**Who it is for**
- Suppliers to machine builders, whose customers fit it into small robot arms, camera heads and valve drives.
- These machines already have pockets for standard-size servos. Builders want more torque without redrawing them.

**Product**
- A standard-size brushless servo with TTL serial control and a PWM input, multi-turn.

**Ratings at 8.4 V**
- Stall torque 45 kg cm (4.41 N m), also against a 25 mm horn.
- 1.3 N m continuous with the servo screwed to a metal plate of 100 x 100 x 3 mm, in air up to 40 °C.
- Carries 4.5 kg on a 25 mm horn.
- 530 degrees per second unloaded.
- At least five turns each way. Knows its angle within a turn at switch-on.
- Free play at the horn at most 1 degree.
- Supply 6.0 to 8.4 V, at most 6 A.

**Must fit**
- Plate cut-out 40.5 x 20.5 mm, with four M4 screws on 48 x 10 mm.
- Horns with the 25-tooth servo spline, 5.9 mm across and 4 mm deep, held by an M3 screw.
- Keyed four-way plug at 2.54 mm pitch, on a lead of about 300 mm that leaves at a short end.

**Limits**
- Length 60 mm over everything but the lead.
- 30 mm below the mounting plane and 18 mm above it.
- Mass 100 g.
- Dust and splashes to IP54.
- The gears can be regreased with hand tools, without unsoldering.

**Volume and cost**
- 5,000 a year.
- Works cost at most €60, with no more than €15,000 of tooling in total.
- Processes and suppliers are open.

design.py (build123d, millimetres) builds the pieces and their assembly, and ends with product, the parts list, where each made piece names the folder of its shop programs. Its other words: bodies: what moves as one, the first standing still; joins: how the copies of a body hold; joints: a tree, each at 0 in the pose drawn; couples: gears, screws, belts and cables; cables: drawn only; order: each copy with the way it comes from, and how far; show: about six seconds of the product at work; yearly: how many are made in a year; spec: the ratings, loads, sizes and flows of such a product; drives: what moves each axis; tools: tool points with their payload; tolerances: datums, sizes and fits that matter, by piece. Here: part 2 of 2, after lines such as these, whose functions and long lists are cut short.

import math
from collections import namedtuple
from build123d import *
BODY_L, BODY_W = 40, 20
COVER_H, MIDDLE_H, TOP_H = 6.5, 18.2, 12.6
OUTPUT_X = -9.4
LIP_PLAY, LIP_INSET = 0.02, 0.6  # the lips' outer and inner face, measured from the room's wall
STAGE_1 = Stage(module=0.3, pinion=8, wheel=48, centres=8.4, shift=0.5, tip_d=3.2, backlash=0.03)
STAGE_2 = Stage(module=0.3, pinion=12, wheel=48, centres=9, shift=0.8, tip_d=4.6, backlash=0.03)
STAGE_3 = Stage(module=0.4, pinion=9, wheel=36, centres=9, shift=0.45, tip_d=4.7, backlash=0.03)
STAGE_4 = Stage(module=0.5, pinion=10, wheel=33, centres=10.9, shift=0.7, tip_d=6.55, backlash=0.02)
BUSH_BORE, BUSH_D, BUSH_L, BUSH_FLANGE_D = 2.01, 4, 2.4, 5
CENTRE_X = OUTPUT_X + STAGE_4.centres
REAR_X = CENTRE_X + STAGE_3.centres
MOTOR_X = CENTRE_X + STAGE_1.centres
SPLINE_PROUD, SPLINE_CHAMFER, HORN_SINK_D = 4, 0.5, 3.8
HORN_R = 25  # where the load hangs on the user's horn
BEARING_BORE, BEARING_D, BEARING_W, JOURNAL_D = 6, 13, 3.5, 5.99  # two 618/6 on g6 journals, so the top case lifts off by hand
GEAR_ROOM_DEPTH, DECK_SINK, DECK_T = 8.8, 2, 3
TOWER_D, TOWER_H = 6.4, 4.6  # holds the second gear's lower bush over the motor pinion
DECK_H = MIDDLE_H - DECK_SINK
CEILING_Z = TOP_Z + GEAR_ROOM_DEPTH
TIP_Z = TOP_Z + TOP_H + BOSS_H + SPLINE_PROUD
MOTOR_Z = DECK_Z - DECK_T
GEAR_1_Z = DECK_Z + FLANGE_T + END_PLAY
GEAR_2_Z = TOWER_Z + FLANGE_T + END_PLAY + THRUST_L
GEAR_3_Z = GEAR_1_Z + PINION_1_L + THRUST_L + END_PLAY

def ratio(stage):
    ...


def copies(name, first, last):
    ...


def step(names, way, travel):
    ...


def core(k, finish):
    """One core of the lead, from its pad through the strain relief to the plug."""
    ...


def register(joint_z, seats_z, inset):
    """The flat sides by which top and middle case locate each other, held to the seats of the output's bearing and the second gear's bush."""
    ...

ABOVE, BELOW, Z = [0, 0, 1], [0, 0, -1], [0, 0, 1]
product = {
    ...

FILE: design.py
    "joints": [
        {"name": "output", "type": "hinge", "on": "case", "moves": "output", "at": [OUTPUT_X, 0, CEILING_Z], "axis": Z, "range": [-1800, 1800]},  # no stop; the controller counts five turns each way
        {"name": "third gear", "type": "hinge", "on": "case", "moves": "third gear", "at": [CENTRE_X, 0, GEAR_3_Z], "axis": Z},
        {"name": "second gear", "type": "hinge", "on": "case", "moves": "second gear", "at": [REAR_X, 0, GEAR_2_Z], "axis": Z},
        {"name": "first gear", "type": "hinge", "on": "case", "moves": "first gear", "at": [CENTRE_X, 0, GEAR_1_Z], "axis": Z},
        {"name": "rotor", "type": "hinge", "on": "case", "moves": "rotor", "at": [MOTOR_X, 0, MOTOR_Z], "axis": Z},
    ],
    "couples": [
        {"follows": "third gear", "drive": "output", "ratio": -ratio(STAGE_4), "between": ["Third pinion-1", "Output gear-1"]},
        {"follows": "second gear", "drive": "third gear", "ratio": -ratio(STAGE_3), "between": ["Second pinion-1", "Third wheel-1"]},
        {"follows": "first gear", "drive": "second gear", "ratio": -ratio(STAGE_2), "between": ["First pinion-1", "Second wheel-1"]},
        {"follows": "rotor", "drive": "first gear", "ratio": -ratio(STAGE_1), "between": ["Motor pinion-1", "First wheel-1"]},
    ],
    # Stalled: 7 A x 2.86 mN m/A x 317 x 72% = 4.56 N m, which at 75% duty takes 5.2 A from the supply. Rated: 1.3 N m takes 5.7 of the motor's 6 mN m.
    # Unloaded: 28000 rpm / 317 = 0.113 s for 60 degrees. Backlash at the output is about 0.8 degrees, inside the encoder's loop.
    # At 4.41 N m (at 1.3) the last two meshes see up to 910 (270) MPa at the roots and 2360 (1280) on the flanks. Case-hardened teeth bear
    # 2300 (640, reversing without end) at the roots and 2400 (1500) on the flanks. The centre pin sees 920 (270) MPa.
    # Each bearing, static rating 440 N, takes 290 (85) N from the mesh; a stall against a 25 mm horn lifts the upper one to 520 N at worst,
    # a static safety of 0.85 where slow turning asks for 0.5.
    # Holding 1.3 N m loses 3.6 W at most, running with it 7 W. The rating holds with the tabs on metal (4 K/W on a plate 100 x 100 x 3: 28 K);
    # in free air (12 K/W) it holds at half duty. The controller limits the current by the shunt, cuts a stall back after 0.6 s,
    # and derates by the winding's thermistor; its program is no part of this design
    "drives": [{"joint": "output", "by": ["Motor stator-1", "Motor rotor-1"], "rated": 1.3, "peak": 4.41, "speed": 530, "brake": False}],
    "tools": [{"on": "Output gear-1", "at": [OUTPUT_X + HORN_R, 0, TIP_Z], "payload_kg": 4.5}],  # 1.1 N m on the user's horn; at 100 the same load is the stall torque
    # Rails: VBAT, 6.0 to 8.4 V and 5.2 A stalled, from the host by the red and the black core; +3V3, 30 mA, from the regulator U3.
    # Motor: bridge Q1 to Q6, 7 A at most, with the gate driver U2, by its three phase pins; its Hall sensors and thermistor reach the controller U1 by six more pins.
    # Encoder: the angle sensor reaches U1 by I2C, through pin header and socket. Shunt, thermistor and supply divider go to U1's converter.
    # Host: the yellow core is the half-duplex bus, through the buffer U4; the brown one is the PWM input. No brake, fan or stop button.
    # The lead, about 300 long, is drawn short
    "cables": [core(k, finish) for k, finish in enumerate(("#7d5450 plastic", "#fbb95f plastic", "#ee5a50 plastic", "#3a3230 plastic"))],
    "order": [
        step(["Middle case-1"], ABOVE, 30),
        step(["Pin seat-1", "Pin bush-1"], ABOVE, 10),
        step(["Outer ring-1", "Inner ring-1"], ABOVE, 10),
        {"group": "motor", "steps": [step(["Motor stator-1", "Motor rotor-1"], ABOVE, 25), step(["Motor pinion-1"], ABOVE, 5), step(["Insulating film-1"], BELOW, 5)]},
        step(["@motor"], BELOW, 25),
        step(copies("Small screw", 1, 2), ABOVE, 12),
        {"group": "first gear", "steps": [step(["First pinion-1"], ABOVE, 5), step(["First wheel-1"], BELOW, 5)]},
        {"put": ["@first gear"], "path": [[-2, 0, 0], [0, 0, 10]]},  # down beside the tower, then under it
        step(["Centre pin-1"], ABOVE, 10),  # through the first gear, by a punch that stops on the lip
        {"group": "second gear", "steps": [step(["Second wheel-1"], ABOVE, 8), step(["Second pinion-1"], ABOVE, 8)]},
        step(["@second gear"], ABOVE, 14),
        {"group": "output", "steps": [step(["Output gear-1"], ABOVE, 25), step(["Magnet-1"], BELOW, 5)]},
        step(["@output"], ABOVE, 20),
        {"group": "third gear", "steps": [step(["Third pinion-1"], ABOVE, 8), step(["Third wheel-1"], ABOVE, 5)]},
        step(["@third gear"], ABOVE, 18),
        step(["Shim-1"], ABOVE, 10),
        step(["Case seal-2"], ABOVE, 20),
        {"group": "top", "steps": [step(["Top case-1"], ABOVE, 15), step(["Shaft seal-1", "Pin bush-2", "Pin bush-3"], BELOW, 15),
                                   step(["Outer ring-2", "Inner ring-2"], BELOW, 15)]},
        step(["@top"], ABOVE, 20),
        {"group": "sensor", "steps": [step(["Sensor board-1"], ABOVE, 5), step(["Angle sensor-1"], ABOVE, 5), step(["Pin header-1"], BELOW, 5)]},
        step(["@sensor"], BELOW, 20),
        step(copies("Small screw", 3, 4), BELOW, 20),
        {"group": "controller", "steps": [step(["Main board-1"], ABOVE, 5), step(copies("Transistor", 1, 6), BELOW, 5), step(["Pin socket-1"], ABOVE, 5)]},
        # the lead is threaded through the strain relief and soldered to the main board first, so they go in with one move
        step(["@controller", "Strain relief-1", "Plug-1"], BELOW, 14),
        step(["Case seal-1"], BELOW, 8),
        {"group": "cover", "steps": [step(["Bottom cover-1"], BELOW, 8), step(["Thermal pad-1"], ABOVE, 8)]},
        step(["@cover"], BELOW, 8),
        step(copies("Case screw", 1, 4), BELOW, 32),
    ],
    "tolerances": {"Middle case": register(MIDDLE_H, (DECK_H - BEARING_W / 2, DECK_H + TOWER_H - BUSH_L / 2), LIP_PLAY),
                   "Top case": register(0, (GEAR_ROOM_DEPTH + BEARING_W / 2, GEAR_ROOM_DEPTH + BUSH_L / 2), 0)},
    "show": [{"move": {"output": 90}, "seconds": 0.8}, {"move": {"output": -90}, "seconds": 1}, {"move": {"output": 0}, "seconds": 0.7},
             {"move": {"output": 1800}, "seconds": 3.5, "steady": True}],
    "spec": {
        "grams": 78,
        "size": [None, BODY_W, TIP_Z],
        "volts": 8.4,
        "watts": 17,  # running at the rated 1.3 N m
        "loads": [{"joint": "output", "newton_metres": 4.41},
                  {"on": "Output gear-1", "newtons": 176, "way": [0, 1, 0], "at": [OUTPUT_X, 0, TIP_Z - SPLINE_PROUD / 2]}],  # the horn's pull at that torque
    },
}
